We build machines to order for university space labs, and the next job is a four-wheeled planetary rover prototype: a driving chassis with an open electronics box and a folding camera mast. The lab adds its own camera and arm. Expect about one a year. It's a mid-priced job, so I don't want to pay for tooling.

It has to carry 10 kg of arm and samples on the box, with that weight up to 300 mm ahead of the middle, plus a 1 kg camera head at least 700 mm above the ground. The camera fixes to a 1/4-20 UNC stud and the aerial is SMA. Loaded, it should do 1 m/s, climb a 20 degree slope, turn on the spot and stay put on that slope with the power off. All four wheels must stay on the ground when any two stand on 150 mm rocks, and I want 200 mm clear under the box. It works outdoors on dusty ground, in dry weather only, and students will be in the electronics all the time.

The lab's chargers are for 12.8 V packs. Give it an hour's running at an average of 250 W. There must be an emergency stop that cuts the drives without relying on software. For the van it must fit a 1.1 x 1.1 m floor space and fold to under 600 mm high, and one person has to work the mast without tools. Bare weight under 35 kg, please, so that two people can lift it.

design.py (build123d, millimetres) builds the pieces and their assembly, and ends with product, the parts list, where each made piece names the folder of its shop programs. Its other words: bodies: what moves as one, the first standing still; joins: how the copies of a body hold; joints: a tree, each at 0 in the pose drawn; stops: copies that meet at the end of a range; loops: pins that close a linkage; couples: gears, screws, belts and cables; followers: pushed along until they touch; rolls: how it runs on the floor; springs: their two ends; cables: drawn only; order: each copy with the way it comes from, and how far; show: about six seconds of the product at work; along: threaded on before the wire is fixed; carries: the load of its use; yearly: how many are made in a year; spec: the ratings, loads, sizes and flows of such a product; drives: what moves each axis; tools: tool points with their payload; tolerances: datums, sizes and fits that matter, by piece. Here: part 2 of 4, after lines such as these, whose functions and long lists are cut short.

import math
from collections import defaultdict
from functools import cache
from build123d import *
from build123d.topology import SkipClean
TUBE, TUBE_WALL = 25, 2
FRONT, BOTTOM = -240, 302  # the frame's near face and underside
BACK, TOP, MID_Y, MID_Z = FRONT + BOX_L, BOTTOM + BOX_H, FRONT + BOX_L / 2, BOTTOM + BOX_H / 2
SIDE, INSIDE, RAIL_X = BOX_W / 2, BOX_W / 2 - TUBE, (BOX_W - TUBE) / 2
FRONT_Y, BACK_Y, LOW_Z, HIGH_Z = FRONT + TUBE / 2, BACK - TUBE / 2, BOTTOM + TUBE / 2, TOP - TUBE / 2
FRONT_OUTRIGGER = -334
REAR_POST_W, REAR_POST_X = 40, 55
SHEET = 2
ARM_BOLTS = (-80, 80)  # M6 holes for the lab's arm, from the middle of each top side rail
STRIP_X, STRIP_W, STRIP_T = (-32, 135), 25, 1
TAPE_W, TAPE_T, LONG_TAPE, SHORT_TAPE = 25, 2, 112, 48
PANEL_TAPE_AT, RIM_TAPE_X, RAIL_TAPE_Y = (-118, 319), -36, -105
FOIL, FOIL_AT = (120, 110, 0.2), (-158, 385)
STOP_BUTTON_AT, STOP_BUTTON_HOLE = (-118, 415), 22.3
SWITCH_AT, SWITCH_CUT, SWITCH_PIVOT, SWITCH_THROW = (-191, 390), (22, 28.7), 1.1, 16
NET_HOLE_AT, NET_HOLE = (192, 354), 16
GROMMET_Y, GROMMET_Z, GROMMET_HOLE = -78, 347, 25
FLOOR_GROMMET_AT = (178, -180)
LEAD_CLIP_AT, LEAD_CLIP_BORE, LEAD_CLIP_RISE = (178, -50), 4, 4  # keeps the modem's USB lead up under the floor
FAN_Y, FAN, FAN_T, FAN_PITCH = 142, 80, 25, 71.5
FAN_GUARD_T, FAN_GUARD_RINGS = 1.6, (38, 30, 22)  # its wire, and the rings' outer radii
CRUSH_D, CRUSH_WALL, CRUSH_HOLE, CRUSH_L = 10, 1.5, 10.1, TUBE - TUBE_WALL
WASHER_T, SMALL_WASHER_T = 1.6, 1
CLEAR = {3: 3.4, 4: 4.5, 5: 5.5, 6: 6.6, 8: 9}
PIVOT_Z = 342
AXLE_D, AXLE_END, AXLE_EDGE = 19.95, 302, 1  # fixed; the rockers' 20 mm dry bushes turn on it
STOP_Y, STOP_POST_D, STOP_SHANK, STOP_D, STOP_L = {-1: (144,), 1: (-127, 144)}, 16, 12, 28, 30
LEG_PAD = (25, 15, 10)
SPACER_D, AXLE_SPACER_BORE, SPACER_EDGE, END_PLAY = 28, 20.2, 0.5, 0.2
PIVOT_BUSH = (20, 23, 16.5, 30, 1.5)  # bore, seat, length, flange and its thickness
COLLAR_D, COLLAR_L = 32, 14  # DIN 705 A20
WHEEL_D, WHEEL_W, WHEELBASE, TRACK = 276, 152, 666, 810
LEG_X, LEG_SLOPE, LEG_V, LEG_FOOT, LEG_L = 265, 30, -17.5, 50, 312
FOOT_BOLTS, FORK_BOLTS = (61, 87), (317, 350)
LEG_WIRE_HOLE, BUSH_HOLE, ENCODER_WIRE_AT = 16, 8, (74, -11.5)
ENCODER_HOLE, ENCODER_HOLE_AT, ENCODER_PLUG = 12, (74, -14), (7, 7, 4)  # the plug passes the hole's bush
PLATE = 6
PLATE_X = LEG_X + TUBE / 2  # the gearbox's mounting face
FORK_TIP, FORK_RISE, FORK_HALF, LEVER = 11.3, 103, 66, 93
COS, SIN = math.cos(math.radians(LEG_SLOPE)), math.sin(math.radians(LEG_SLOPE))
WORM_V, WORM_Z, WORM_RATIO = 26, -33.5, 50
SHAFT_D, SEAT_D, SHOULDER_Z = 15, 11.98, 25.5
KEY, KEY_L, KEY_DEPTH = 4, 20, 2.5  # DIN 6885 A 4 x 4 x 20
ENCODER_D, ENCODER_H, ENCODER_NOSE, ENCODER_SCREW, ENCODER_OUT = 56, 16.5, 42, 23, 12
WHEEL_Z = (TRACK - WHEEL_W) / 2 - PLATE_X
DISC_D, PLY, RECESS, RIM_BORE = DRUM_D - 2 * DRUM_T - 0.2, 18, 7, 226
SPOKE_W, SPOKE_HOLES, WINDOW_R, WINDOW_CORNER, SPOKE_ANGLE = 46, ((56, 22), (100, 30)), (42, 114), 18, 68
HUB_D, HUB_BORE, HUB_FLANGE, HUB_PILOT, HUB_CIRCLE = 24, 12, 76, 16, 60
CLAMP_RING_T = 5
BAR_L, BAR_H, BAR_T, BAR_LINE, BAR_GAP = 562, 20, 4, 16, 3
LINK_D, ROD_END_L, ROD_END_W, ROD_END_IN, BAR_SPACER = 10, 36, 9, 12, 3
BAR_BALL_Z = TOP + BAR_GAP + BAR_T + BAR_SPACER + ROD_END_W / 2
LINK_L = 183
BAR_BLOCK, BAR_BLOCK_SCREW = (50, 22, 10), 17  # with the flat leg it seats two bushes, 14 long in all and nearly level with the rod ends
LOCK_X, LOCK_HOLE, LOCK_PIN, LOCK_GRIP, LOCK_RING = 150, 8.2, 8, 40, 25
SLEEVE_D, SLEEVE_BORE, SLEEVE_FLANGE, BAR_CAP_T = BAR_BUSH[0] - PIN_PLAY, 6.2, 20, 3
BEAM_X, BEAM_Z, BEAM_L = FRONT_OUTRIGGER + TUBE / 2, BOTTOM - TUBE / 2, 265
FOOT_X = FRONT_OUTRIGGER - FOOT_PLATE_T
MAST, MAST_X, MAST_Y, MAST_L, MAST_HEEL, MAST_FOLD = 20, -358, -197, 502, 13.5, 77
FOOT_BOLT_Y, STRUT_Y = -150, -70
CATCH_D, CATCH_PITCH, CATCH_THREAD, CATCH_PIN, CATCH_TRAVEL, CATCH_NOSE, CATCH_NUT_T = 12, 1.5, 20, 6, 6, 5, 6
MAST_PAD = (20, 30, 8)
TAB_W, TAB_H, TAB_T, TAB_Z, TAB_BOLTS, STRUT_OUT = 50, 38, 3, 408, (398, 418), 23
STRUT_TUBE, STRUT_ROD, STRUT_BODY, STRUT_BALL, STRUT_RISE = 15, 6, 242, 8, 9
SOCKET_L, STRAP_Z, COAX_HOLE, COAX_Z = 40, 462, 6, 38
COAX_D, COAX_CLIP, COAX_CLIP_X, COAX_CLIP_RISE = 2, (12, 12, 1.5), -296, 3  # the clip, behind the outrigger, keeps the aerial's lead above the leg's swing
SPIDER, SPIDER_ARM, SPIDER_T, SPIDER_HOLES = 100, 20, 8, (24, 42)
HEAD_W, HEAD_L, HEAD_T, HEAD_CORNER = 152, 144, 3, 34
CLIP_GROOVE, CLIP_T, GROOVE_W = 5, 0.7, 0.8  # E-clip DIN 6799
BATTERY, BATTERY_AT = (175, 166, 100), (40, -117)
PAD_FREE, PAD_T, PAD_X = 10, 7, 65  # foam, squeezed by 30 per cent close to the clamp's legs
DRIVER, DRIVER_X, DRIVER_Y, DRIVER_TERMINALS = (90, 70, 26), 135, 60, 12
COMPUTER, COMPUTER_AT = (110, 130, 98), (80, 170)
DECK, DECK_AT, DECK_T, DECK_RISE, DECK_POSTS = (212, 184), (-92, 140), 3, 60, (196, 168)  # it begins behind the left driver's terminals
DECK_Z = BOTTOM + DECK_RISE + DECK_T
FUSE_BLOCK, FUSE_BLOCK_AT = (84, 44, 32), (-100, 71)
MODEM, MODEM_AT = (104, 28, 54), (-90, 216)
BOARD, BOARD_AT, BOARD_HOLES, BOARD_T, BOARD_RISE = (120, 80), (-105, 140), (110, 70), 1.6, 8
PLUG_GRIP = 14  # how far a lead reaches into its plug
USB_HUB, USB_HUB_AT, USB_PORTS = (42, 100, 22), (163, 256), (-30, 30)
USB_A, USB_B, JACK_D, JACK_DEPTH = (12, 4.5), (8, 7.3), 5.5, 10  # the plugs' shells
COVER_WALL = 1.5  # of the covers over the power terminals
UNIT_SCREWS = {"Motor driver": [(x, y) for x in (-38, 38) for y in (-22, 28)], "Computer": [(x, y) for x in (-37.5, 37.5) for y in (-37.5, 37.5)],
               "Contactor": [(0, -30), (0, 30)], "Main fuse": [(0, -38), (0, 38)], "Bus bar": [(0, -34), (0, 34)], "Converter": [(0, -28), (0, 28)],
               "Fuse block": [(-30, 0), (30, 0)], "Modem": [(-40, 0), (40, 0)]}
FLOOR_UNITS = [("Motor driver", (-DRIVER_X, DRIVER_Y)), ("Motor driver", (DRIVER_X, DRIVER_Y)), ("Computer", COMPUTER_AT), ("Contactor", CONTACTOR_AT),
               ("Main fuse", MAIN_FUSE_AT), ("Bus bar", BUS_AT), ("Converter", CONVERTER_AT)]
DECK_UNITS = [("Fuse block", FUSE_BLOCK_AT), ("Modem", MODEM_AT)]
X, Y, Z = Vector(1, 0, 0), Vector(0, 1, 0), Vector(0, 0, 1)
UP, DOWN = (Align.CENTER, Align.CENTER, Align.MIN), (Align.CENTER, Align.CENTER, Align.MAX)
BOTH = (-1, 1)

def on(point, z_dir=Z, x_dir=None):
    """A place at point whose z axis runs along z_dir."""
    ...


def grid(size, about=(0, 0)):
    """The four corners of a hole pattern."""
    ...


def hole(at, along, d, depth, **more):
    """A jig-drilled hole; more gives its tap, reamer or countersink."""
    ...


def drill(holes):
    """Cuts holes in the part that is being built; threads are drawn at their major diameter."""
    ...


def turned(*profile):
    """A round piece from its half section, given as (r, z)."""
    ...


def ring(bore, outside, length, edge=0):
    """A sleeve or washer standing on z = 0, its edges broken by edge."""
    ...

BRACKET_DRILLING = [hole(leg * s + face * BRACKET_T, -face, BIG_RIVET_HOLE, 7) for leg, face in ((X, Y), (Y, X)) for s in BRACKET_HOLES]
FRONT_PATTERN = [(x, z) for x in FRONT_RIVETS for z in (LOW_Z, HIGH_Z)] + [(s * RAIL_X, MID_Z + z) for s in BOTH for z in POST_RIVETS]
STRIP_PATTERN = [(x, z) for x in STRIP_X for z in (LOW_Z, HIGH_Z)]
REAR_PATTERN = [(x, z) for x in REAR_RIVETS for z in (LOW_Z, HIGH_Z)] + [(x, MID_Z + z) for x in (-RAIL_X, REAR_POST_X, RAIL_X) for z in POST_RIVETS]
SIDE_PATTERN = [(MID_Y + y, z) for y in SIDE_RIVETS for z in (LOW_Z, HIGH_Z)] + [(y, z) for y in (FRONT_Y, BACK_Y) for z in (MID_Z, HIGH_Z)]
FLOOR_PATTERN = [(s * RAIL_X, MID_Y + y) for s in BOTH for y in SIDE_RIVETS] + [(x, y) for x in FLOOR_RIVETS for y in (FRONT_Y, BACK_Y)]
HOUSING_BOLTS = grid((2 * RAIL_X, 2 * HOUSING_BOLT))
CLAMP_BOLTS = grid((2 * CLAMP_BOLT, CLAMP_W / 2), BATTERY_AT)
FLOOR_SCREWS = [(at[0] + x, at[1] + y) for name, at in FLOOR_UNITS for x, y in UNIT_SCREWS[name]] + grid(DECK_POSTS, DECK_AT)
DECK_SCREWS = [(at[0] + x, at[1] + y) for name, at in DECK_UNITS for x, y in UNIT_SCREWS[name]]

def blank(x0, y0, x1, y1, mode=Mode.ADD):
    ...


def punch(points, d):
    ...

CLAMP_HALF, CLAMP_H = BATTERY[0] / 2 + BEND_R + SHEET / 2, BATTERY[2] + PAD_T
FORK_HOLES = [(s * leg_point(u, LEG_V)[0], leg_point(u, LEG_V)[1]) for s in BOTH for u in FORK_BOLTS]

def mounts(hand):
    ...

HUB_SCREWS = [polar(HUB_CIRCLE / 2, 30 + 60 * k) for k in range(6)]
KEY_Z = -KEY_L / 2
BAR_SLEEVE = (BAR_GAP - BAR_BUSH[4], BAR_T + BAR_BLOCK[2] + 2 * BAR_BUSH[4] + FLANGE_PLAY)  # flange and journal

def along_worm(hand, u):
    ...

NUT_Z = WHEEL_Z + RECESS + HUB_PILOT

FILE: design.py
def make_output_shaft():
    with BuildPart() as shaft:  # with its worm wheel
        add(turned((0, -44), (SHAFT_D / 2, -44), (SHAFT_D / 2, WORM_Z - 6), (21.1, WORM_Z - 6), (21.1, WORM_Z + 6), (SHAFT_D / 2, WORM_Z + 6), (SHAFT_D / 2, SHOULDER_Z),
                   (SEAT_D / 2, SHOULDER_Z), (SEAT_D / 2, NUT_Z - 3), (5, NUT_Z - 2), (4, NUT_Z - 2), (4, NUT_Z + 13), (0, NUT_Z + 13)))
        with BuildSketch(Plane.YZ.offset(HUB_BORE / 2 - KEY_DEPTH)):
            with Locations((0, WHEEL_Z + KEY_Z)):
                SlotOverall(KEY_L, KEY - 0.02, rotation=90)  # tight keyseat, P9
        extrude(amount=KEY, mode=Mode.SUBTRACT)
    return shaft.part


def make_key():
    with BuildPart() as key:
        with BuildSketch():
            SlotOverall(KEY_L, KEY)
        extrude(amount=KEY)
    return key.part


def make_encoder():
    with BuildPart() as case:
        Cylinder(ENCODER_D / 2, ENCODER_H, align=UP)
        with Locations((ENCODER_NOSE / 2, 0, 0)):
            Box(ENCODER_NOSE, 40, ENCODER_H, align=UP)
        fillet(case.edges().group_by(Axis.Z)[-1], 1.5)
        with Locations((ENCODER_NOSE + ENCODER_PLUG[0] / 2, 0, ENCODER_OUT)):
            Box(*ENCODER_PLUG)  # keyed four-way plug
        Cylinder(19.5, ENCODER_H - 2, align=UP, mode=Mode.SUBTRACT)
        Hole(SHAFT_D / 2 + 0.5)
        with Locations(*[(s * ENCODER_SCREW, 0, ENCODER_H) for s in BOTH]):
            CounterBoreHole(CLEAR[3] / 2, 3, 5)
    return case.part


def make_encoder_disc():
    return turned((SHAFT_D / 2, 4), (18.5, 4), (18.5, 5), (10, 5), (10, 13), (SHAFT_D / 2, 13))


# ---- Bought: links, strut and mast fittings
def make_rod_end():
    with BuildPart() as body:
        Cylinder(10, 6.75, rotation=(90, 0, 0))
        fillet(body.edges().filter_by(GeomType.CIRCLE), 1)
        add(turned((0, -8), (3.4, -8), (3.4, -11), (3, -14), (3, 1 - ROD_END_L), (2.3, -ROD_END_L), (0, -ROD_END_L)))
        Sphere(6.38, mode=Mode.SUBTRACT)
    return body.part


def make_rod_end_ball():
    with BuildPart() as ball:
        Sphere(6.35)
        Box(13, ROD_END_W, 13, mode=Mode.INTERSECT)
        Cylinder(3, ROD_END_W, rotation=(90, 0, 0), mode=Mode.SUBTRACT)
    return ball.part


def make_strut_stud():
    with BuildPart() as stud:
        with BuildSketch():
            RegularPolygon(4, 6, major_radius=False)
        extrude(amount=3)
        Cylinder(2.1, STRUT_RISE, align=UP)
        Cylinder(3, 10, align=DOWN)
        with Locations((0, 0, STRUT_RISE)):
            Sphere(STRUT_BALL / 2)
    return stud.part


def ball_socket():
    """About its ball, open toward -z, its shank along x."""
    with BuildPart() as socket:
        with Locations((0, 0, -2.4)):
            Cylinder(6.5, STRUT_BALL, align=UP)
        fillet(socket.edges().sort_by(Axis.Z)[-1], 1.2)
        with Locations(on((5.2, 0, 0), X)):
            Cylinder(4, 10.8, align=UP)
        Sphere(STRUT_BALL / 2 + 0.1, mode=Mode.SUBTRACT)
    return socket.part


def make_strut_tube():
    with BuildPart() as tube:
        with Locations(on((16, 0, 0), X)):
            Cylinder(STRUT_TUBE / 2, STRUT_BODY, align=UP)
        fillet(tube.edges().filter_by(GeomType.CIRCLE), 2)
        with Locations(on((22, 0, 0), X)):
            Cylinder(STRUT_ROD / 2 + 0.1, STRUT_BODY, align=UP, mode=Mode.SUBTRACT)
        add(ball_socket())
    return tube.part


def make_strut_rod():
    with BuildPart() as rod:
        with Locations(on((16, 0, 0), X)):
            Cylinder(STRUT_ROD / 2, STRUT_BODY - 10, align=UP)
        add(ball_socket())
    return rod.part


def make_catch_body():
    with BuildPart() as body:
        Cylinder(CATCH_D / 2, CATCH_THREAD, align=DOWN)
        chamfer(body.edges().group_by(Axis.Z)[0], 0.6 * CATCH_PITCH)
        hexagon(14, 7)
        Hole(CATCH_PIN / 2 + 0.03)
    return body.part


def make_catch_pin():
    tip = -CATCH_THREAD - CATCH_TRAVEL
    with BuildPart() as pin:  # with its knob
        add(turned((0, tip), (CATCH_PIN / 2 - 0.5, tip), (CATCH_PIN / 2, tip + 0.5), (CATCH_PIN / 2, 7.3), (7.5, 7.3), (8, 17), (12.5, 21), (12.5, 31), (0, 31)))
        fillet(pin.edges().sort_by(Axis.Z)[-1], 6)
    return pin.part


LOCK_L, LOCK_HEAD, LOCK_HEAD_T, LOCK_TAB = LOCK_GRIP + 8.5, 12, 2.5, (4, LOCK_PIN, 11.5)
LOCK_EYE, LOCK_EYE_D, LOCK_WIRE, LOCK_BALL, LOCK_BALL_OUT = 8.6, 2.8, 1.8, 3, 0.65


def make_transport_pin():
    with BuildPart() as pin:
        add(turned((0, -LOCK_L), (LOCK_PIN / 2 - 1, -LOCK_L), (LOCK_PIN / 2, 1 - LOCK_L), (LOCK_PIN / 2, 0), (LOCK_HEAD / 2, 0), (LOCK_HEAD / 2, LOCK_HEAD_T), (0, LOCK_HEAD_T)))
        Box(*LOCK_TAB, align=UP)
        with Locations(on((0, 0, LOCK_EYE), X)):
            Hole(LOCK_EYE_D / 2)
        with Locations(((LOCK_PIN - LOCK_BALL) / 2 + LOCK_BALL_OUT, 0, -LOCK_GRIP - LOCK_BALL / 2)):
            Sphere(LOCK_BALL / 2)  # sprung ball
    return pin.part


def make_transport_pin_ring():
    with BuildPart() as pull:
        with Locations(on((0, 0, LOCK_EYE + (LOCK_RING - LOCK_WIRE) / 2), Y)):
            Torus((LOCK_RING - LOCK_WIRE) / 2, LOCK_WIRE / 2)
    return pull.part


def make_aerial():
    return turned((0, -5), (3.175, -5), (3.175, 0), (7.5, 0), (7.5, -22), (6.5, -24), (6.5, -110), (8, -116), (8, -134), (6.5, -140), (5.5, -190), (3.5, -235), (3, -272), (0, -274))


def make_aerial_elbow():
    with BuildPart() as elbow:
        Box(9, 9, 9, align=UP)
        Cylinder(3.175, HEAD_T + 4.5, align=DOWN)
        with Locations(on((0, 0, 5), X)):
            Cylinder(4, 22, align=UP)
            Cylinder(2, 32, align=UP)
    return elbow.part


def make_strap():
    """20 mm webbing, bolted to the head socket; it twists behind the strut tab and hangs down."""
    face = -TUBE / 2 - 0.75
    rows = [((-13, face, STRAP_Z), -X, Z), ((-22, face + 3, STRAP_Z - 3), (-1, 0.6, -0.6), (-0.35, 0.25, 1)), ((-34, 3, STRAP_Z - 17), (-0.6, 0.7, -1), (-0.8, 0.3, 0.7)),
            ((-41, 17, STRAP_Z - 36), (-0.15, 0.3, -1), (-1, 0.1, 0.2)), ((-42, 19, STRAP_Z - 65), -Z, -X), ((-37, 12, 270), -Z, -X), ((-32, 11, 100), -Z, -X), ((-30, 11, -60), -Z, -X)]
    with BuildPart() as strap:
        sections = []
        for point, run, across in rows:
            run, across = Vector(run).normalized(), Vector(across)
            with BuildSketch(Plane(point, across - run * across.dot(run), run), mode=Mode.PRIVATE) as section:
                Rectangle(20, 1.5)
            sections.append(section.sketch)
        loft(sections, ruled=True)
        with Locations((0, face, STRAP_Z)):
            Box(26, 1.5, 20)
            Cylinder(3, 2, rotation=(90, 0, 0), mode=Mode.SUBTRACT)
    return strap.part


def make_tape(length):
    with BuildPart() as tape:
        Box(length, TAPE_W, TAPE_T, align=UP)
    return tape.part


def make_foil_tape():
    with BuildPart() as foil:
        Box(*FOIL, align=UP)
    return foil.part


# ---- Bought: switches and electrical units
def make_stop_button_body():
    with BuildPart() as body:
        Cylinder(14.75, 11, align=UP)
        fillet(body.edges().group_by(Axis.Z)[-1], 1.2)
        Cylinder(11, 13, align=DOWN)
        with Locations((0, 0, 11)):
            Cylinder(9.15, 12, mode=Mode.SUBTRACT)
    return body.part


def make_stop_button_head():
    with BuildPart() as head:
        with Locations((0, 0, 36)):
            Cylinder(20, 11, align=DOWN)
        fillet(head.edges().filter_by(GeomType.CIRCLE), 3)
        with Locations((0, 0, 10.2)):
            Cylinder(9, 16, align=UP)
    return head.part


def make_stop_button_nut():
    return ring(22, 29, 6)


def make_stop_button_contacts():
    with BuildPart() as contacts:
        Box(29.5, 29.5, 6, align=DOWN)
        with Locations((0, 0, -6)), GridLocations(10, 0, 2, 1):
            Box(9.7, 38, 28, align=DOWN)
    return contacts.part


def make_switch_housing():
    with BuildPart() as housing:
        Box(31, 25, 2.2, align=UP)
        fillet(housing.edges().filter_by(Axis.Z), 1)
        Box(28.2, 21.7, 17, align=DOWN)
        with BuildSketch(Plane.XZ):  # snap wedges
            Polygon((14, -SHEET), (14.85, -SHEET - 0.3), (14, -11), align=None)
            mirror(about=Plane.YZ)
        extrude(amount=5, both=True)
        with Locations((0, 0, -5.6)):
            Box(26.2, 20.3, 10, align=UP, mode=Mode.SUBTRACT)
        with Locations((5, 0, -17)), GridLocations(10, 11, 2, 2):
            Box(0.8, 6.3, 9, align=DOWN)
    return housing.part


def make_switch_rocker():
    with BuildPart() as rocker:  # about its pivot
        with BuildSketch(Plane.XZ):
            Circle(12.9)
            Polygon((0, 1.4), (13, 3.2), (13, -2), (-13, -2), (-13, 3.2), align=None, mode=Mode.INTERSECT)
        extrude(amount=10, both=True)
    return rocker.part


def make_fan():
    with BuildPart() as fan:
        with BuildSketch():
            RectangleRounded(FAN, FAN, 4)
            punch(grid((FAN_PITCH, FAN_PITCH)), 4.3)
            punch([(0, 0)], 76.4)
        extrude(amount=FAN_T)
        Cylinder(17.5, FAN_T - 1, align=UP)
        with PolarLocations(28, 4):
            Box(23, 4, 3, align=UP)
        with Locations((0, 0, 14)), PolarLocations(26, 7):
            Box(21, 22, 1.2, rotation=(40, 0, 0))
    return fan.part


def make_fan_guard():
    with BuildPart() as guard:
        with BuildSketch():
            for r in FAN_GUARD_RINGS:
                Circle(r)
                Circle(r - FAN_GUARD_T, mode=Mode.SUBTRACT)
            with PolarLocations(0, 2, 45, 180):
                Rectangle(FAN_PITCH * math.sqrt(2), FAN_GUARD_T)
            with Locations(*grid((FAN_PITCH, FAN_PITCH))):
                Circle(4.2)  # eyes for the fan's screws
            punch(grid((FAN_PITCH, FAN_PITCH)), CLEAR[4])
        extrude(amount=FAN_GUARD_T)
    return guard.part


def tap_underside(name):
    with Locations(*UNIT_SCREWS[name]):
        Cylinder(2, 8, align=UP, mode=Mode.SUBTRACT)


def studs(points, d, height):
    """Terminal studs with their nuts."""
    with Locations(*points):
        Cylinder(d / 2, height, align=UP)
        Cylinder(0.9 * d, 0.8 * d, align=UP)


def stud_cover(width, length, height, base, barrier=False):
    """An insulating hood over studs, standing at z = base; the leads leave by its open ends, along y."""
    with BuildPart() as hood:
        with BuildSketch(Plane.XZ):
            blank(-width / 2, base, width / 2, base + height)
            blank(COVER_WALL - width / 2, base, width / 2 - COVER_WALL, base + height - COVER_WALL, Mode.SUBTRACT)
            if barrier:
                blank(-COVER_WALL / 2, base, COVER_WALL / 2, base + height)
        extrude(amount=length / 2, both=True)
    return hood.part


def make_pole_cover():
    with BuildPart() as cap:  # its socket is pushed over the end of the stud
        add(stud_cover(18, 20, 16, 0))
        with Locations((0, 0, 9)):
            Cylinder(4.5, 6, align=UP)
            Cylinder(2.96, 3, align=UP, mode=Mode.SUBTRACT)
    return cap.part


def make_contactor_cover():
    return stud_cover(42, 40, 19, 56, barrier=True)


def make_fuse_cover():
    return stud_cover(30, 78, 19, 20)


def make_bus_bar_cover():
    return stud_cover(84, 30, 15, 16)


BATTERY_POLES = {"+": (75, 68, BATTERY[2]), "-": (-75, 68, BATTERY[2])}


def make_battery():
    with BuildPart() as battery:
        Box(*BATTERY, align=UP)
        fillet(battery.edges().filter_by(Axis.Z), 6)
        studs(BATTERY_POLES.values(), 6, 12)
    return battery.part


def make_motor_driver():
    with BuildPart() as driver:
        Box(DRIVER[0], DRIVER[1], 10, align=UP)
        with Locations((0, 8, 0)), GridLocations(8, 0, 10, 1):
            Box(2.5, 40, DRIVER[2], align=UP)  # cooling fins
        with Locations((0, 7 - DRIVER[1] / 2, 0)):
            Box(6 * DRIVER_TERMINALS + 4, 14, 22, align=UP)  # motor, supply and motor terminals
        with Locations((0, 7 - DRIVER[1] / 2, 22)), GridLocations(DRIVER_TERMINALS, 0, 6, 1):
            Cylinder(3, 3, align=DOWN, mode=Mode.SUBTRACT)  # their screws, sunk out of a finger's reach
        tap_underside("Motor driver")
    return driver.part


def make_contactor():
    with BuildPart() as contactor:
        with BuildSketch():
            SlotOverall(72, 24, rotation=90)
        extrude(amount=10)
        Cylinder(23, 56, align=UP)
        studs([(s * 12, 0, 56) for s in BOTH], 6, 13)
        tap_underside("Contactor")
    return contactor.part


def make_main_fuse():
    with BuildPart() as holder:
        Box(30, 96, 20, align=UP)
        with Locations((0, 0, 20)):
            Box(20, 34, 9, align=UP)
        studs([(0, s * 30, 20) for s in BOTH], 8, 14)
        tap_underside("Main fuse")
    return holder.part


def make_bus_bar():
    with BuildPart() as bar:
        Box(22, 84, 16, align=UP)
        studs([(0, y, 16) for y in (-27, -9, 9, 27)], 6, 12)
        tap_underside("Bus bar")
    return bar.part


def make_converter():
    with BuildPart() as converter:
        Box(56, 74, 26, align=UP)
        with GridLocations(7, 0, 8, 1):
            Box(2, 50, 36, align=UP)
        tap_underside("Converter")
    return converter.part


def make_computer():
    with BuildPart() as computer:
        Box(*COMPUTER, align=UP)
        fillet(computer.edges().filter_by(Axis.Y), 3)
        with BuildSketch(Plane.XY.offset(COMPUTER[2])):  # fan grille
            for r in (42, 34, 26, 18):
                Circle(r)
                Circle(r - 5, mode=Mode.SUBTRACT)
            with PolarLocations(0, 2, 45, 180):
                Rectangle(90, 4, mode=Mode.SUBTRACT)
        extrude(amount=-8, mode=Mode.SUBTRACT)
        tap_underside("Computer")
    return computer.part


def make_fuse_block():
    with BuildPart() as block:
        Box(*FUSE_BLOCK, align=UP)
        fillet(block.edges().group_by(Axis.Z)[-1], 4)
        with Locations(on((0, -FUSE_BLOCK[1] / 2, 22), -Y)):
            Cylinder(4, 7, align=UP)
        tap_underside("Fuse block")
    return block.part


def make_modem():
    with BuildPart() as modem:
        Box(*MODEM, align=UP)
        fillet(modem.edges().filter_by(Axis.X), 3)
        tap_underside("Modem")
    return modem.part


def hub_socket(side, k):
    return on((side * USB_HUB[0] / 2, USB_PORTS[k], USB_HUB[2] / 2), X * side, Y)


def make_usb_hub():
    with BuildPart() as hub:
        Box(*USB_HUB, align=UP)
        fillet(hub.edges().filter_by(Axis.Z), 4)
        fillet(hub.edges().group_by(Axis.Z)[-1], 1.5)
        for side, k, shell in ((1, 0, USB_A), (1, 1, USB_A), (-1, 0, USB_B)):  # two USB-A outlets, and the USB-B socket for the computer
            with Locations(hub_socket(side, k)):
                Box(shell[0], shell[1] - 0.04, 12, align=DOWN, mode=Mode.SUBTRACT)
        with Locations(hub_socket(-1, 1)):
            Cylinder(JACK_D / 2 - 0.02, JACK_DEPTH, align=DOWN, mode=Mode.SUBTRACT)  # 5.5 x 2.1 jack for its supply
    return hub.part


def make_ferrite():
    with BuildPart() as bead:
        Cylinder(6.5, 26)
        fillet(bead.edges().filter_by(GeomType.CIRCLE), 2)
        Hole(2.1)
    return bead.part


def make_usb_plug(shell):
    with BuildPart() as plug:
        Box(*shell, 12, align=DOWN)
        Box(shell[0] + 4, shell[1] + 3.5, 24, align=UP)
        fillet(plug.edges().filter_by(Axis.Z).filter_by(lambda e: e.center().Z > 0), 2.5)
        with Locations((0, 0, 24)):
            Cone(3.8, 2.5, 12, align=UP)
    return plug.part


def make_power_connector():
    with BuildPart() as housing:  # its leads leave at +x
        with Locations((8, 0, 0)):
            Box(32, 36, 16)
        with Locations((-16, 0, -2)):
            Box(16, 32, 12)
        fillet(housing.edges().filter_by(Axis.X), 2)
        with Locations((0, 0, 8)):
            Box(48, 4, 3, mode=Mode.SUBTRACT)
        with Locations(*[on((24, s * 8.5, 0), -X) for s in BOTH]):
            Cylinder(5, 4, align=UP, mode=Mode.SUBTRACT)
            Cylinder(4, 22, align=UP, mode=Mode.SUBTRACT)  # crimped contacts
    return housing.part


def make_connector_handle():
    with BuildPart() as handle:
        with BuildSketch() as outline:
            blank(-4, -8, 46, 8)
            blank(44, -30, 53, 44)
            fillet(outline.vertices(), 2.5)
        extrude(amount=6)
        with Locations((3, 0, 6), (22, 0, 6)):
            Cylinder(2.8, 1.5, align=UP)  # screw heads
    return handle.part


def make_network_plug():
    with BuildPart() as plug:
        Box(11.7, 8, 21, align=UP)
        with Locations((0, 5, 8)):
            Box(4, 2.5, 12, rotation=(10, 0, 0))
        Cylinder(2.5, PLUG_GRIP, align=UP, mode=Mode.SUBTRACT)
    return plug.part


def make_barrel_plug():
    return turned((0, PLUG_GRIP), (2, PLUG_GRIP), (2, 0), (2.8, 0), (4.5, 14), (4.5, 32), (2.75, 32), (2.75, 42), (0, 42))


def make_grommet(seat, bore, flange, panel=SHEET, lip=2):
    with BuildPart() as grommet:
        with Locations((0, 0, lip / 2), (0, 0, -panel - lip / 2)):
            Cylinder(flange / 2, lip)
        fillet(grommet.edges(), 0.4 * lip)
        Cylinder(seat / 2, panel, align=DOWN)
        Hole(bore / 2)
    return grommet.part


def make_cable_bush():
    return make_bush(6, BUSH_HOLE + 0.4, HEAD_T + SPIDER_T + 1, 10, 1)  # rubber, 0.4 over its hole


def make_encoder_bush():
    return make_bush(10, ENCODER_HOLE + 0.4, PLATE + TUBE_WALL + 1, 14, 1)


def make_cable_tie():
    with BuildPart() as tie:
        with BuildSketch():
            SlotCenterToCenter(5, 7.2)
            with Locations((-7, 0)):
                Rectangle(4, 4)
            SlotCenterToCenter(5, 5.2, mode=Mode.SUBTRACT)
        extrude(amount=2.5)
    return tie.part


def make_cable_clip(d=COAX_D, rise=COAX_CLIP_RISE):
    with BuildPart() as clip:  # the lead runs along y
        Box(*COAX_CLIP, align=UP)
        Box(d + 3, 8, rise + d, align=UP)
        with Locations((0, 0, rise)):
            Cylinder(d / 2, COAX_CLIP[1], rotation=(90, 0, 0), mode=Mode.SUBTRACT)
            Box(0.7 * d, COAX_CLIP[1], d + 1, align=UP, mode=Mode.SUBTRACT)
    return clip.part


def make_leg_pad():
    with BuildPart() as pad:
        Box(*LEG_PAD, align=DOWN)
    return pad.part


def make_mast_pad():
    with BuildPart() as pad:
        Box(*MAST_PAD, align=DOWN)
    return pad.part


# ---- Bought: standard parts
HEADS = {"ISO4762": {3: (5.5, 3, 2.5), 5: (8.5, 5, 4)}, "ISO7380": {3: (5.7, 1.65, 2), 4: (7.6, 2.2, 2.5), 5: (9.5, 2.75, 3), 6: (10.5, 3.3, 4)}}
NUTS = {4: (7, 3.2, 5), 5: (8, 4.7, 6.2), 6: (10, 5.2, 7), 8: (13, 6.8, 9.2)}


def hexagon(flats, height, z=0, mode=Mode.ADD):
    with BuildSketch(Plane.XY.offset(z), mode=Mode.PRIVATE) as section:
        RegularPolygon(flats / 2, 6, major_radius=False)
    extrude(section.sketch, amount=height, mode=mode)


def shank(d, length):
    return [(0, -length), (0.4 * d, -length), (d / 2, 0.1 * d - length), (d / 2, 0)]


@cache
def make_cap_screw(d, length):
    head, high, key = HEADS["ISO4762"][d]
    with BuildPart() as screw:
        add(turned(*shank(d, length), (head / 2, 0), (head / 2, 0.9 * high), (0.45 * head, high), (0, high)))
        hexagon(key, -0.55 * high, high, Mode.SUBTRACT)
    return screw.part


@cache
def make_button_screw(d, length):
    head, high, key = HEADS["ISO7380"][d]
    with BuildPart() as screw:
        with BuildSketch(Plane.XZ):
            with BuildLine():
                Polyline((0.22 * head, high), (0, high), *shank(d, length), (head / 2, 0), (head / 2, 0.15 * high))
                RadiusArc((0.22 * head, high), (head / 2, 0.15 * high), 0.6 * head)
            make_face()
        revolve(axis=Axis.Z)
        hexagon(key, -0.6 * high, high, Mode.SUBTRACT)
    return screw.part


@cache
def make_countersunk_screw(d, length, key):
    with BuildPart() as screw:
        add(turned(*shank(d, length)[:-1], (d / 2, -0.62 * d), (1.12 * d, 0), (0, 0)))
        hexagon(key, -0.43 * d, 0, Mode.SUBTRACT)
    return screw.part


SHOULDER_SCREWS = {6: (5, 9.5, 10, 4.5), 8: (6, 11, 13, 5.5)}  # ISO 7379: thread and its length, head and its height


@cache
def make_shoulder_screw(d, length):
    m, threaded, head, high = SHOULDER_SCREWS[d]
    with BuildPart() as screw:
        add(turned(*shank(m, length + threaded)[:-1], (m / 2, -length), (d / 2 - 0.2, -length), (d / 2, 0.2 - length), (d / 2, 0),
                   (head / 2, 0), (head / 2, 0.9 * high), (0.45 * head, high), (0, high)))
        hexagon(d / 2, -0.55 * high, high, Mode.SUBTRACT)
    return screw.part


@cache
def make_hex_bolt(d, length, flats=10):
    with BuildPart() as bolt:
        add(turned(*shank(d, length), (0, 0)))
        hexagon(flats, 4)
    return bolt.part


@cache
def make_set_screw(d, length):
    with BuildPart() as screw:
        add(turned(*shank(d, length), (0, 0)))
        hexagon(d / 2, -0.39 * length, 0, Mode.SUBTRACT)
    return screw.part


@cache
def make_lock_nut(d):
    flats, metal, high = NUTS[d]
    with BuildPart() as nut:
        hexagon(flats, metal)
        with Locations((0, 0, metal)):
            Cone(0.47 * flats, 0.4 * flats, high - metal, align=UP)
        Hole(d / 2)
    return nut.part


@cache
def make_plain_nut(d, flats, high):
    with BuildPart() as nut:
        hexagon(flats, high)
        Hole(d / 2)
    return nut.part


def make_standoff(d, flats, length, depth):
    with BuildPart() as standoff:
        Cylinder(0.59 * flats, length, align=UP)
        chamfer(standoff.edges().filter_by(GeomType.CIRCLE), 0.08 * flats)
        with BuildSketch():
            RegularPolygon(flats / 2, 6, major_radius=False, rotation=30)
        extrude(amount=length, mode=Mode.INTERSECT)
        with Locations((0, 0, 0), (0, 0, length - depth)):
            Cylinder(d / 2, depth, align=UP, mode=Mode.SUBTRACT)
    return standoff.part


@cache
def make_rivet(d, grip):
    """A blind rivet as set, with what stays of its mandrel."""
    return turned((0, 0.2 * d), (0.3 * d, 0.2 * d), (0.3 * d, 0.41 * d), (0.67 * d, 0.33 * d), (1.05 * d, 0.14 * d), (1.05 * d, 0), (d / 2, 0), (d / 2, -grip),
                  (0.72 * d, -grip - 0.1 * d), (0.72 * d, -grip - 0.5 * d), (0.46 * d, -grip - 1.4 * d), (0, -grip - 1.4 * d))


@cache
def make_bush(bore, seat, length, flange, thick):
    return turned((bore / 2, thick), (flange / 2, thick), (flange / 2, 0), (seat / 2, 0), (seat / 2, thick - length + 0.8), (seat / 2 - 0.45, thick - length), (bore / 2, thick - length))


def make_e_clip():
    with BuildPart() as clip:
        with BuildSketch():
            Circle(5.5)
            punch([(0, 0)], CLIP_GROOVE)
            blank(0, -2.05, 6, 2.05, Mode.SUBTRACT)
        extrude(amount=CLIP_T)
    return clip.part


def make_collar():
    with BuildPart() as collar:
        add(ring(PIVOT_BUSH[0], COLLAR_D, COLLAR_L, 0.5))
        drill([hole((COLLAR_D / 2, 0, COLLAR_L / 2), -X, 6, 10)])
    return collar.part


# ---- Where the copies go, and in what order
AT, BODIES, JOINS, ORDER = defaultdict(list), defaultdict(list, frame=[]), [], []


def copy_of(piece, place, body="frame"):
    AT[piece].append(place)
    BODIES[body].append(name := f"{piece}-{len(AT[piece])}")
    return name


def put(steps, names, way=Z, travel=200):
    steps.append({"put": list(names), "from": [round(v, 4) for v in way], "travel": travel})


def fit(steps, piece, place, way=Z, travel=200, body="frame"):
    """Adds one copy and the step that puts it in."""
    put(steps, [name := copy_of(piece, place, body)], way, travel)
    return name


def fasten(steps, piece, places, travel, body="frame"):
    """Adds screws, rivets, washers or nuts, which go in along their own axes; those that point one way share a step."""
    ways, names = defaultdict(list), []
    for place in places:
        names.append(copy_of(piece, place, body))
        ways[tuple(round(v, 4) + 0 for v in place.z_axis.direction)].append(names[-1])
    for way, some in ways.items():
        put(steps, some, way, travel)
    return names


def bolt(steps, piece, nut, places, grip, body="frame"):
    """Through bolts with their lock nuts."""
    fasten(steps, piece, places, grip + 25, body)
    return fasten(steps, nut, [p * on((0, 0, -grip), -Z) for p in places], 25, body)


def sleeves(steps, tube, places, body="frame"):
    """Crush sleeves, each pushed into the tube from the wall at its place, with retaining compound."""
    JOINS.extend([sleeve, tube, "glue"] for sleeve in fasten(steps, "Crush sleeve", [p * Pos(0, 0, -CRUSH_L) for p in places], 30, body))


def washered_nuts(steps, places, body="frame", d=6):
    """Lock nuts, each on a washer."""
    fasten(steps, f"Washer M{d}", places, 20, body)
    fasten(steps, f"Lock nut M{d}", [p * Pos(0, 0, WASHER_T if d == 6 else SMALL_WASHER_T) for p in places], 20, body)


def group(name, steps, into, way, travel):
    into.append({"group": name, "steps": steps})
    put(into, ["@" + name], way, travel)


def bracket(heel, a, b):
    """A corner bracket with its legs along a and b, and its four rivets."""
    place = on(heel, a.cross(b), a)
    fit(ORDER, "Corner bracket", place, (a + b).normalized(), 20)
    fasten(ORDER, "Bracket rivet", [place * on(h["at"], -Vector(h["along"])) for h in BRACKET_DRILLING], 14)


SIDES = {-1: "left", 1: "right"}

ENDS = ((FRONT + TUBE, Y), (BACK - TUBE, -Y))  # the end rails' inner faces


def build_frame():
    fit(ORDER, "Bottom right rail", on((RAIL_X, MID_Y, LOW_Z), Z, Y))
    fit(ORDER, "Bottom front rail", Pos(0, FRONT_Y, LOW_Z))
    fit(ORDER, "Bottom rear rail", Pos(0, BACK_Y, LOW_Z))
    fit(ORDER, "Bottom left rail", on((-RAIL_X, MID_Y, LOW_Z), Z, Y))
    bracket((-SIDE, FRONT + TUBE, LOW_Z), -X, Y)
    JOINS.append([fit(ORDER, "Leg pad", Pos(-LEG_X, FRONT + TUBE - LEG_PAD[1] / 2, BOTTOM), -Z, 20), "Bottom front rail-1", "glue"])
    JOINS.append([fit(ORDER, "Cable clip", on((COAX_CLIP_X, FRONT + TUBE, LOW_Z), Y, X), Y, 20), "Bottom front rail-1", "glue"])
    for s in BOTH:
        for y, inward in ENDS:
            bracket((s * INSIDE, y, LOW_Z), X * -s, inward)
            fit(ORDER, "Corner post", on((s * RAIL_X, y - inward.Y * TUBE / 2, MID_Z), X * s, inward.cross(X * s)))
            bracket((s * RAIL_X, y, BOTTOM + TUBE), Z, inward)
    fit(ORDER, "Rear post", on((REAR_POST_X, BACK_Y, MID_Z), X, -Z))
    bracket((REAR_POST_X + REAR_POST_W / 2, BACK_Y, BOTTOM + TUBE), X, Z)
    under = BOTTOM - SHEET
    for s in BOTH:
        sleeves(ORDER, f"Bottom {SIDES[s]} rail-1", [on((x, y, BOTTOM), -Z) for x, y in HOUSING_BOLTS if x * s > 0])
        fasten(ORDER, "Stop post", [on((s * SIDE, y, LOW_Z), X * s) for y in STOP_Y[s]], 30)
        inside = [on((s * INSIDE, y, LOW_Z), X * -s) for y in STOP_Y[s]]
        fasten(ORDER, "Large washer M6", inside, 8)
        fasten(ORDER, "Button screw M6x12 with nylon patch", [p * Pos(0, 0, WASHER_T) for p in inside], 15)
    fit(ORDER, "Floor", Pos(0, 0, under), -Z, 50)
    fasten(ORDER, "Sheet rivet", [on((x, y, under), -Z) for x, y in FLOOR_PATTERN], 12)
    JOINS.append([fit(ORDER, "Grommet", on((*FLOOR_GROMMET_AT, under), -Z), -Z, 20), "Floor-1", "snap"])
    JOINS.append([fit(ORDER, "Lead clip", on((*LEAD_CLIP_AT, under), -Z, X), -Z, 20), "Floor-1", "glue"])
    for s in BOTH:
        fit(ORDER, "Pivot housing", on((s * INSIDE, 0, PIVOT_Z), X * s, Y * s), Z, 100)
    fit(ORDER, "Axle", on((FRONT_OUTRIGGER, 0, PIVOT_Z), X), X, 700)  # it lines the housings up before they are screwed down
    fasten(ORDER, "Button screw M6x40 with nylon patch", [on((x, y, under), -Z) for x, y in HOUSING_BOLTS], 45)
    fasten(ORDER, "Set screw M6x12 with nylon patch", [Pos(s * RAIL_X, 0, PIVOT_Z + AXLE_D / 2 + 12) for s in BOTH], 16)
    for s in BOTH:
        rail = fit(ORDER, "Top side rail", on((s * RAIL_X, MID_Y, HIGH_Z), Z, Y * s))
        for y, inward in ENDS:
            bracket((s * RAIL_X, y, TOP - TUBE), -Z, inward)
        sleeves(ORDER, rail, [on((s * RAIL_X, MID_Y + y, TOP - TUBE), -Z) for y in ARM_BOLTS])
    fit(ORDER, "Top front rail", Pos(0, FRONT_Y, HIGH_Z))
    fit(ORDER, "Top rear rail", Pos(0, BACK_Y, HIGH_Z))
    for s in BOTH:
        for y, inward in ENDS:
            bracket((s * INSIDE, y, HIGH_Z), X * -s, inward)
    bracket((REAR_POST_X + REAR_POST_W / 2, BACK_Y, TOP - TUBE), X, -Z)


def build_skin():
    face = FRONT - SHEET
    fit(ORDER, "Switch panel", on((0, FRONT, 0), -Y, X), -Y, 50)
    fit(ORDER, "Window", on((0, FRONT, 0), -Y, X), -Y, 50)
    fasten(ORDER, "Sheet rivet", [on((x, face, z), -Y) for x, z in FRONT_PATTERN], 12)
    JOINS.append([fit(ORDER, "Window grommet", on((NET_HOLE_AT[0], face, NET_HOLE_AT[1]), -Y), -Y, 20), "Window-1", "snap"])
    strips = fasten(ORDER, "Window strip", [on((x, face, MID_Z), -Y, X) for x in STRIP_X], 20)
    fasten(ORDER, "Strip rivet", [on((x, face - STRIP_T, z), -Y) for x, z in STRIP_PATTERN], 14)
    tapes = fasten(ORDER, "Long tape", [on((x, face - STRIP_T, MID_Z + 3), -Y, Z) for x in STRIP_X], 20)
    tapes += fasten(ORDER, "Short tape", [on((PANEL_TAPE_AT[0], face, PANEL_TAPE_AT[1]), -Y, X), Pos(RIM_TAPE_X, BACK_Y, TOP), Pos(USB_HUB_AT[0], BACK_Y, TOP),
                                          on((INSIDE, RAIL_TAPE_Y, HIGH_Z), -X, Y)], 20)
    JOINS.extend([tape, base, "glue"] for tape, base in zip(tapes, strips + ["Switch panel-1", "Top rear rail-1", "Top rear rail-1", "Top side rail-2"]))
    fit(ORDER, "Rear wall", on((0, BACK + SHEET, 0), -Y, X), Y, 50)
    fasten(ORDER, "Sheet rivet", [on((x, BACK + SHEET, z), Y) for x, z in REAR_PATTERN], 12)
    for s, wall, x in ((-1, "Left wall", -SIDE - SHEET), (1, "Right wall", SIDE)):
        name = fit(ORDER, wall, on((x, 0, 0), X, Y), X * s, 150)
        fasten(ORDER, "Sheet rivet", [on((s * (SIDE + SHEET), y, z), X * s) for y, z in SIDE_PATTERN], 12)
        JOINS.append([fit(ORDER, "Grommet", on((s * (SIDE + SHEET), GROMMET_Y, GROMMET_Z), X * s), X * s, 20), name, "snap"])
    JOINS.append([fit(ORDER, "Foil tape", on((-SIDE - SHEET, *FOIL_AT), -X, Y), -X, 20), "Left wall-1", "glue"])
    fit(ORDER, "Fan", on((-SIDE, FAN_Y, MID_Z), X, Y), X, 60)
    fit(ORDER, "Fan guard", on((FAN_T - SIDE, FAN_Y, MID_Z), X, Y), X, 40)
    bolt(ORDER, "Button screw M4x35", "Lock nut M4", [on((-SIDE - SHEET, y, z), -X) for y, z in grid((FAN_PITCH, FAN_PITCH), (FAN_Y, MID_Z))], SHEET + FAN_T + FAN_GUARD_T)
    button = on((STOP_BUTTON_AT[0], face, STOP_BUTTON_AT[1]), -Y, X)
    put(ORDER, [copy_of("Stop button body", button), copy_of("Stop button head", button, "stop button")], -Y, 40)
    fit(ORDER, "Stop button nut", button * Pos(0, 0, -SHEET - 6), Y, 40)
    fit(ORDER, "Stop button contacts", button * Pos(0, 0, -13), Y, 40)
    switch = on((SWITCH_AT[0], face, SWITCH_AT[1]), -Y, -Z)
    put(ORDER, [copy_of("Switch housing", switch), copy_of("Switch rocker", switch * Pos(0, 0, SWITCH_PIVOT) * Rot(0, -SWITCH_THROW / 2, 0), "power switch")], -Y, 40)
    JOINS.append(["Switch housing-1", "Switch panel-1", "snap"])


BATTERY_HALF = on((90, 54, 445), (-0.1, -0.8, 0.6), Vector(-0.1, -0.8, 0.6).cross(Vector(0.25, -0.6, -0.8)))
ROVER_HALF = on((-10, -68, 441), (-0.1, -0.6, 0.8), Vector(-0.1, -0.6, 0.8).cross(Vector(-0.5, 0.8, 0.6)))
HANG_Y, TIE_Z = -261, 256  # the two leads that hang in front of the window
NETWORK_PLUG, BARREL_PLUG = on((133, HANG_Y, 207), (-1, 0, 0.2)), on((168, -247, 221), (-1, 0, 0.3))

HUB_SUPPLY = Pos(*USB_HUB_AT, TOP + TAPE_T) * hub_socket(-1, 1) * on((0, 0, 42 - JACK_DEPTH), -Z)
FERRITE = on((56, 216, 462), (-0.85, -0.35, -0.45))


def build_electrics():
    under = BOTTOM - SHEET
    lock = on((REAR_POST_X - REAR_POST_W / 2, BACK_Y, MID_Z), -X, Z)
    ORDER.append({"put": (pin := [copy_of("Transport pin", lock), copy_of("Transport pin ring", lock)]), "path": [[-55, 0, 0], [0, -40, 0], [0, 0, 120]]})
    JOINS.append([pin[0], "Rear post-1", "snap"])
    covers = {"Contactor": ("Contactor cover", 0), "Main fuse": ("Fuse cover", 0), "Bus bar": ("Bus bar cover", 90)}
    for name, at in FLOOR_UNITS:
        parts = [copy_of(name, Pos(*at, BOTTOM))]
        if name in covers:
            parts.append(copy_of(covers[name][0], Pos(*at, BOTTOM) * Rot(0, 0, covers[name][1])))
        put(ORDER, parts)
    posts = grid(DECK_POSTS, DECK_AT)
    fasten(ORDER, "Deck standoff", [Pos(x, y, BOTTOM) for x, y in posts], 180)
    fasten(ORDER, "Button screw M4x8 with nylon patch", [on((x, y, under), -Z) for x, y in FLOOR_SCREWS], 12)
    deck, board_posts = [], grid(BOARD_HOLES, BOARD_AT)
    fit(deck, "Deck", Pos(0, 0, DECK_Z - DECK_T))
    for name, at in DECK_UNITS:
        fit(deck, name, Pos(*at, DECK_Z), travel=70)
    fasten(deck, "Button screw M4x8 with nylon patch", [on((x, y, DECK_Z - DECK_T), -Z) for x, y in DECK_SCREWS], 12)
    fasten(deck, "Board standoff", [Pos(x, y, DECK_Z) for x, y in board_posts], 20)
    fit(deck, "Interface board", Pos(*BOARD_AT, DECK_Z + BOARD_RISE), travel=70)
    fasten(deck, "Button screw M3x6 with nylon patch", [on((x, y, z), way) for x, y in board_posts for z, way in ((DECK_Z - DECK_T, -Z), (DECK_Z + BOARD_RISE + BOARD_T, Z))], 10)
    group("deck", deck, ORDER, Z, 150)
    fasten(ORDER, "Button screw M4x8 with nylon patch", [Pos(x, y, DECK_Z) for x, y in posts], 12)
    ORDER.append({"put": [copy_of("Battery tray", Pos(*BATTERY_AT, BOTTOM))], "path": [[0, 0, 110], [0, 10, 0], [0, 0, 90]]})
    seat, clamp = Pos(*BATTERY_AT, BOTTOM + SHEET), []
    battery = fit(ORDER, "Battery", seat)
    JOINS.extend([cover, battery, "press"] for cover in fasten(ORDER, "Pole cover", [seat * Pos(pole) for pole in BATTERY_POLES.values()], 20))
    hat = fit(clamp, "Battery clamp", seat)
    JOINS.extend([fit(clamp, "Battery pad", seat * Pos(s * PAD_X, 0, CLAMP_H - (PAD_FREE + PAD_T) / 2), -Z, 120), hat, "glue"] for s in BOTH)
    group("battery clamp", clamp, ORDER, Z, 200)
    bolt(ORDER, "Cap screw M5x16", "Lock nut M5", [Pos(x, y, BOTTOM + 2 * SHEET) for x, y in CLAMP_BOLTS], 3 * SHEET)
    hub = Pos(*USB_HUB_AT, TOP + TAPE_T)
    JOINS.append([fit(ORDER, "USB hub", hub, travel=40), "Short tape-3", "glue"])  # it sits on hook-and-loop tape and can be pulled off
    plugs = fasten(ORDER, "USB plug", [hub * hub_socket(1, k) for k in (0, 1)], 20) + fasten(ORDER, "USB-B plug", [hub * hub_socket(-1, 0)], 20)
    plugs.append(fit(ORDER, "Barrel plug", HUB_SUPPLY, -X, 20))
    JOINS.extend([plug, "USB hub-1", "press"] for plug in plugs)  # held by the sockets' springs
    put(ORDER, [copy_of("Power connector", BATTERY_HALF), copy_of("Connector handle", BATTERY_HALF * Pos(0, 0, 8))])
    fit(ORDER, "Power connector", ROVER_HALF)
    ORDER.append({"put": [copy_of("Ferrite", FERRITE)], "in_place": "opened"})
    fit(ORDER, "Network plug", NETWORK_PLUG, -Y, 100)
    fit(ORDER, "Barrel plug", BARREL_PLUG, -Y, 100)
    ORDER.append({"put": [copy_of("Cable tie", Pos(NET_HOLE_AT[0], HANG_Y, TIE_Z))], "in_place": "tied"})


CORNERS = {(s, e): f"{'near' if e < 0 else 'far'} {SIDES[s]}" for s in BOTH for e in BOTH}
WHEEL_TREADS, COUPLES = [], []


def corner(s, e):
    """The gearbox's mounting face at side s and end e: x up the leg, z outboard."""
    return on((s * PLATE_X, e * WHEELBASE / 2, WHEEL_D / 2), X * s, (0, -e * COS, SIN))


def spun(s, e):
    return corner(s, e) * Rot(0, 0, SPOKE_ANGLE + 120)


def build_drive(steps, s, e, leg):
    rocker, wheel, hand, at, out = f"{SIDES[s]} rocker", CORNERS[s, e] + " wheel", -s * e, corner(s, e), X * s
    model = "Right" if hand > 0 else "Left"
    feet = [at * Pos(u, hand * LEG_V, 0) for u in FOOT_BOLTS]
    inboard = [p * on((0, 0, -TUBE), -Z) for p in feet]
    sleeves(steps, leg, inboard, rocker)
    plate = fit(steps, f"{model} motor plate", at, out, 40, rocker)
    fasten(steps, "Foot shoulder screw", [p * Pos(0, 0, PLATE) for p in feet], 50, rocker)
    washered_nuts(steps, inboard, rocker, 5)
    JOINS.append([fit(steps, "Encoder bush", at * Pos(ENCODER_HOLE_AT[0], hand * ENCODER_HOLE_AT[1], PLATE), out, 15, rocker), plate, "press"])
    fixed = [copy_of(f"{model} {part}", at, rocker) for part in ("gearbox", "gearbox cover", "motor can", "motor lead")]
    armature, shaft = copy_of("Armature", at * Location(along_worm(hand, 0)), CORNERS[s, e] + " armature"), copy_of("Output shaft", spun(s, e), wheel)
    put(steps, fixed + [armature, shaft], -out, 110)
    COUPLES.append({"follows": CORNERS[s, e] + " armature", "drive": wheel, "ratio": WORM_RATIO, "between": [armature, shaft], "unit": True})
    fasten(steps, "Countersunk screw M6x16 with nylon patch", [at * Pos(x, y, PLATE) for x, y in mounts(hand)], 20, rocker)
    JOINS.append([fit(steps, "Encoder disc", at * Pos(0, 0, PLATE), out, 100, wheel), shaft, "press"])
    fit(steps, "Encoder", at * Pos(0, 0, PLATE), out, 100, rocker)
    fasten(steps, "Cap screw M3x16 with nylon patch", [at * Pos(k * ENCODER_SCREW, 0, PLATE + ENCODER_H - 5) for k in BOTH], 25, rocker)
    key = spun(s, e) * on((HUB_BORE / 2 - KEY_DEPTH, 0, WHEEL_Z + KEY_Z), X, Z)
    JOINS.append([fasten(steps, "Key", [key], 10, wheel)[0], shaft, "press"])
    return fixed[2], shaft


def build_wheel(s, e):
    wheel, at, out, steps = CORNERS[s, e] + " wheel", spun(s, e) * Pos(0, 0, WHEEL_Z), X * s, []
    disc = fit(steps, "Wheel disc", at * Pos(0, 0, RECESS), body=wheel)
    drum = fit(steps, "Drum", at * Rot(0, 0, 60), out, body=wheel)
    rim = fit(steps, "Rim ring", at * Pos(0, 0, WHEEL_W - RECESS - PLY), out, 40, wheel)
    tread = fit(steps, "Tread", at * Rot(0, 0, -150 * s * e + 60), out, body=wheel)
    JOINS.extend([piece, drum, "glue"] for piece in (disc, rim, tread))
    WHEEL_TREADS.append([wheel, tread])
    fit(steps, "Hub", at, -out, 60, wheel)
    fit(steps, "Clamp ring", at * Pos(0, 0, RECESS + PLY), out, body=wheel)
    fasten(steps, "Cap screw M5x30 with nylon patch", [at * Pos(x, y, RECESS + PLY + CLAMP_RING_T) for x, y in HUB_SCREWS], 170, wheel)
    fasten(steps, "Set screw M5x6 with nylon patch", [at * on((0, SEAT_D / 2 + 6, KEY_Z), Y)], 10, wheel)
    last = steps.pop()
    group(wheel, steps, ORDER, out, 100)
    ORDER.append(last)
    fasten(ORDER, "Washer M8", [at * Pos(0, 0, RECESS + HUB_PILOT)], 150, wheel)
    fasten(ORDER, "Lock nut M8", [at * Pos(0, 0, RECESS + HUB_PILOT + WASHER_T)], 150, wheel)  # 6 N m: the key carries the torque


MOTORS = {}


def build_rocker(s):
    rocker, link, out, steps = f"{SIDES[s]} rocker", f"{SIDES[s]} link", X * s, []
    at = on((s * LEG_X, 0, PIVOT_Z), out, Y * s)  # between the fork plates
    for y in STOP_Y[s]:
        sleeve = fit(ORDER, "Stop sleeve", on((s * (LEG_X - STOP_L / 2), y, LOW_Z), out), out, 40)
        JOINS.append([sleeve, sleeve.replace("sleeve", "post"), "glue"])
    fit(ORDER, "Axle spacer", on((s * SIDE, 0, PIVOT_Z), out), out, 120)
    plates = [fit(steps, "Fork plate", at * Pos(0, 0, -TUBE / 2 - PLATE), body=rocker)]
    legs = {}
    for e in BOTH:
        leg = on(corner(s, e).position - out * (TUBE / 2), X * -e, (0, -e * COS, SIN)) * Pos(0, LEG_V, 0)
        legs[e], mouth = fit(steps, "Leg" if s * e < 0 else "Mirrored leg", leg, out, 40, rocker), leg * on((sum(FORK_BOLTS) / 2, TUBE / 2, 0), Y)
        JOINS.append([fasten(steps, "Leg grommet", [mouth], 10, rocker)[0], legs[e], "snap"])
    spacer = fit(steps, "Fork spacer", at * Pos(0, 0, -TUBE / 2), out, 40, rocker)
    plates.append(fit(steps, "Fork plate", at * Pos(0, 0, TUBE / 2), out, 40, rocker))
    bushes = fasten(steps, "Pivot bush", [at * on((0, 0, k * (TUBE / 2 + PLATE)), Z * k) for k in BOTH], 25, rocker)
    JOINS.extend([bush, plate, "press"] for bush, plate in zip(bushes, plates))
    JOINS.append([spacer, bushes[0], "press"])
    fasten(steps, "Fork shoulder screw", [at * on((x, y, -TUBE / 2 - PLATE), -Z) for x, y in FORK_HOLES], 55, rocker)
    washered_nuts(steps, [at * Pos(x, y, TUBE / 2 + PLATE) for x, y in FORK_HOLES], rocker)
    for e in BOTH:
        MOTORS[s, e] = build_drive(steps, s, e, legs[e])
    pin, ball = Vector(s * LEG_X, 0, PIVOT_Z + LEVER), Vector(s * LEG_X, FRONT_Y, BAR_BALL_Z)
    way, rod = (ball - pin).normalized(), []
    fit(rod, "Link rod", on((pin + ball) / 2, way), body=link)
    for end, toward, across, holder in ((pin, -way, X.cross(way), rocker), (ball, way, X, "bar")):
        fasten(rod, "Thin nut M6", [on((pin + ball) / 2 + toward * (LINK_L / 2), toward)], 20, link)
        put(rod, [copy_of("Rod end", on(end, toward, across), link), copy_of("Rod end ball", on(end, Z, Y) if end is pin else on(end, -Y, X), holder)], toward, 30)
    group(link, rod, steps, Z, 40)
    put(steps, [copy_of("Fork ball spacer", at * on((0, LEVER, k * ROD_END_W / 2), Z * k), rocker) for k in BOTH], Z, 30)
    bolt(steps, "Button screw M6x45", "Lock nut M6", [at * on((0, LEVER, -TUBE / 2 - PLATE), -Z)], TUBE + 2 * PLATE, rocker)
    fit(ORDER, "Bar ball spacer", Pos(ball.X, ball.Y, TOP + BAR_GAP + BAR_T), Z, 30, "bar")
    group(rocker, steps, ORDER, out, 150)
    collar = on((s * (PLATE_X + PLATE + PIVOT_BUSH[4] + END_PLAY), 0, PIVOT_Z), out, Z)
    fit(ORDER, "Collar", collar, out, 70)
    fasten(ORDER, "Set screw M6x8 with nylon patch", [collar * on((AXLE_D / 2 + 8, 0, COLLAR_L / 2), X)], 12)
    fit(ORDER, "Bar ball spacer", Pos(ball + Z * (ROD_END_W / 2)), Z, 30, "bar")
    fasten(ORDER, "Button screw M6x30", [Pos(ball + Z * (ROD_END_W / 2 + BAR_SPACER))], 40, "bar")
    washered_nuts(ORDER, [on((ball.X, ball.Y, TOP + BAR_GAP), -Z)], "bar")


def build_bar():
    pivot, steps = Pos(0, FRONT_Y, TOP), []
    ORDER.append({"put": [sleeve := copy_of("Crush sleeve", pivot * Pos(0, 0, -TUBE))], "path": [[0, 0, -30], [0, 25, 0], [0, 0, 100]]})
    JOINS.append([sleeve, "Top front rail-1", "glue"])
    fit(ORDER, "Bar sleeve", pivot, travel=30)
    fit(steps, "Differential bar", pivot * Pos(0, -BAR_LINE, BAR_GAP), body="bar")
    block = fit(steps, "Bar block", pivot * Pos(0, 0, BAR_GAP + BAR_T), travel=30, body="bar")
    bushes = fasten(steps, "Bar bush", [pivot * on((0, 0, BAR_GAP), -Z), pivot * Pos(0, 0, BAR_GAP + BAR_T + BAR_BLOCK[2])], 15, "bar")
    JOINS.extend([bush, seat, "press"] for bush, seat in zip(bushes, ("Differential bar-1", block)))
    fasten(steps, "Countersunk screw M4x12 with nylon patch", [pivot * on((s * BAR_BLOCK_SCREW, 0, BAR_GAP), -Z) for s in BOTH], 20, "bar")
    group("bar", steps, ORDER, Z, 40)
    fit(ORDER, "Bar cap", pivot * Pos(0, 0, sum(BAR_SLEEVE)), travel=30)
    fasten(ORDER, "Button screw M6x60", [pivot * Pos(0, 0, sum(BAR_SLEEVE) + BAR_CAP_T)], 65)
    for piece, z in (("Washer M6", -TUBE), ("Lock nut M6", -TUBE - WASHER_T)):
        ORDER.append({"put": [copy_of(piece, pivot * on((0, 0, z), -Z))], "path": [[0, 0, -18], [0, 40, 0], [0, 0, 90]]})


HINGE = Vector(MAST_X, MAST_Y, BEAM_Z)
STRUT_LOW, STRUT_HIGH = Vector(FOOT_X - STRUT_RISE, STRUT_Y, BEAM_Z), HINGE + Vector(-STRUT_OUT, MAST / 2 + TAB_T + STRUT_RISE, TAB_Z)
STRUT_WAY = (STRUT_HIGH - STRUT_LOW).normalized()
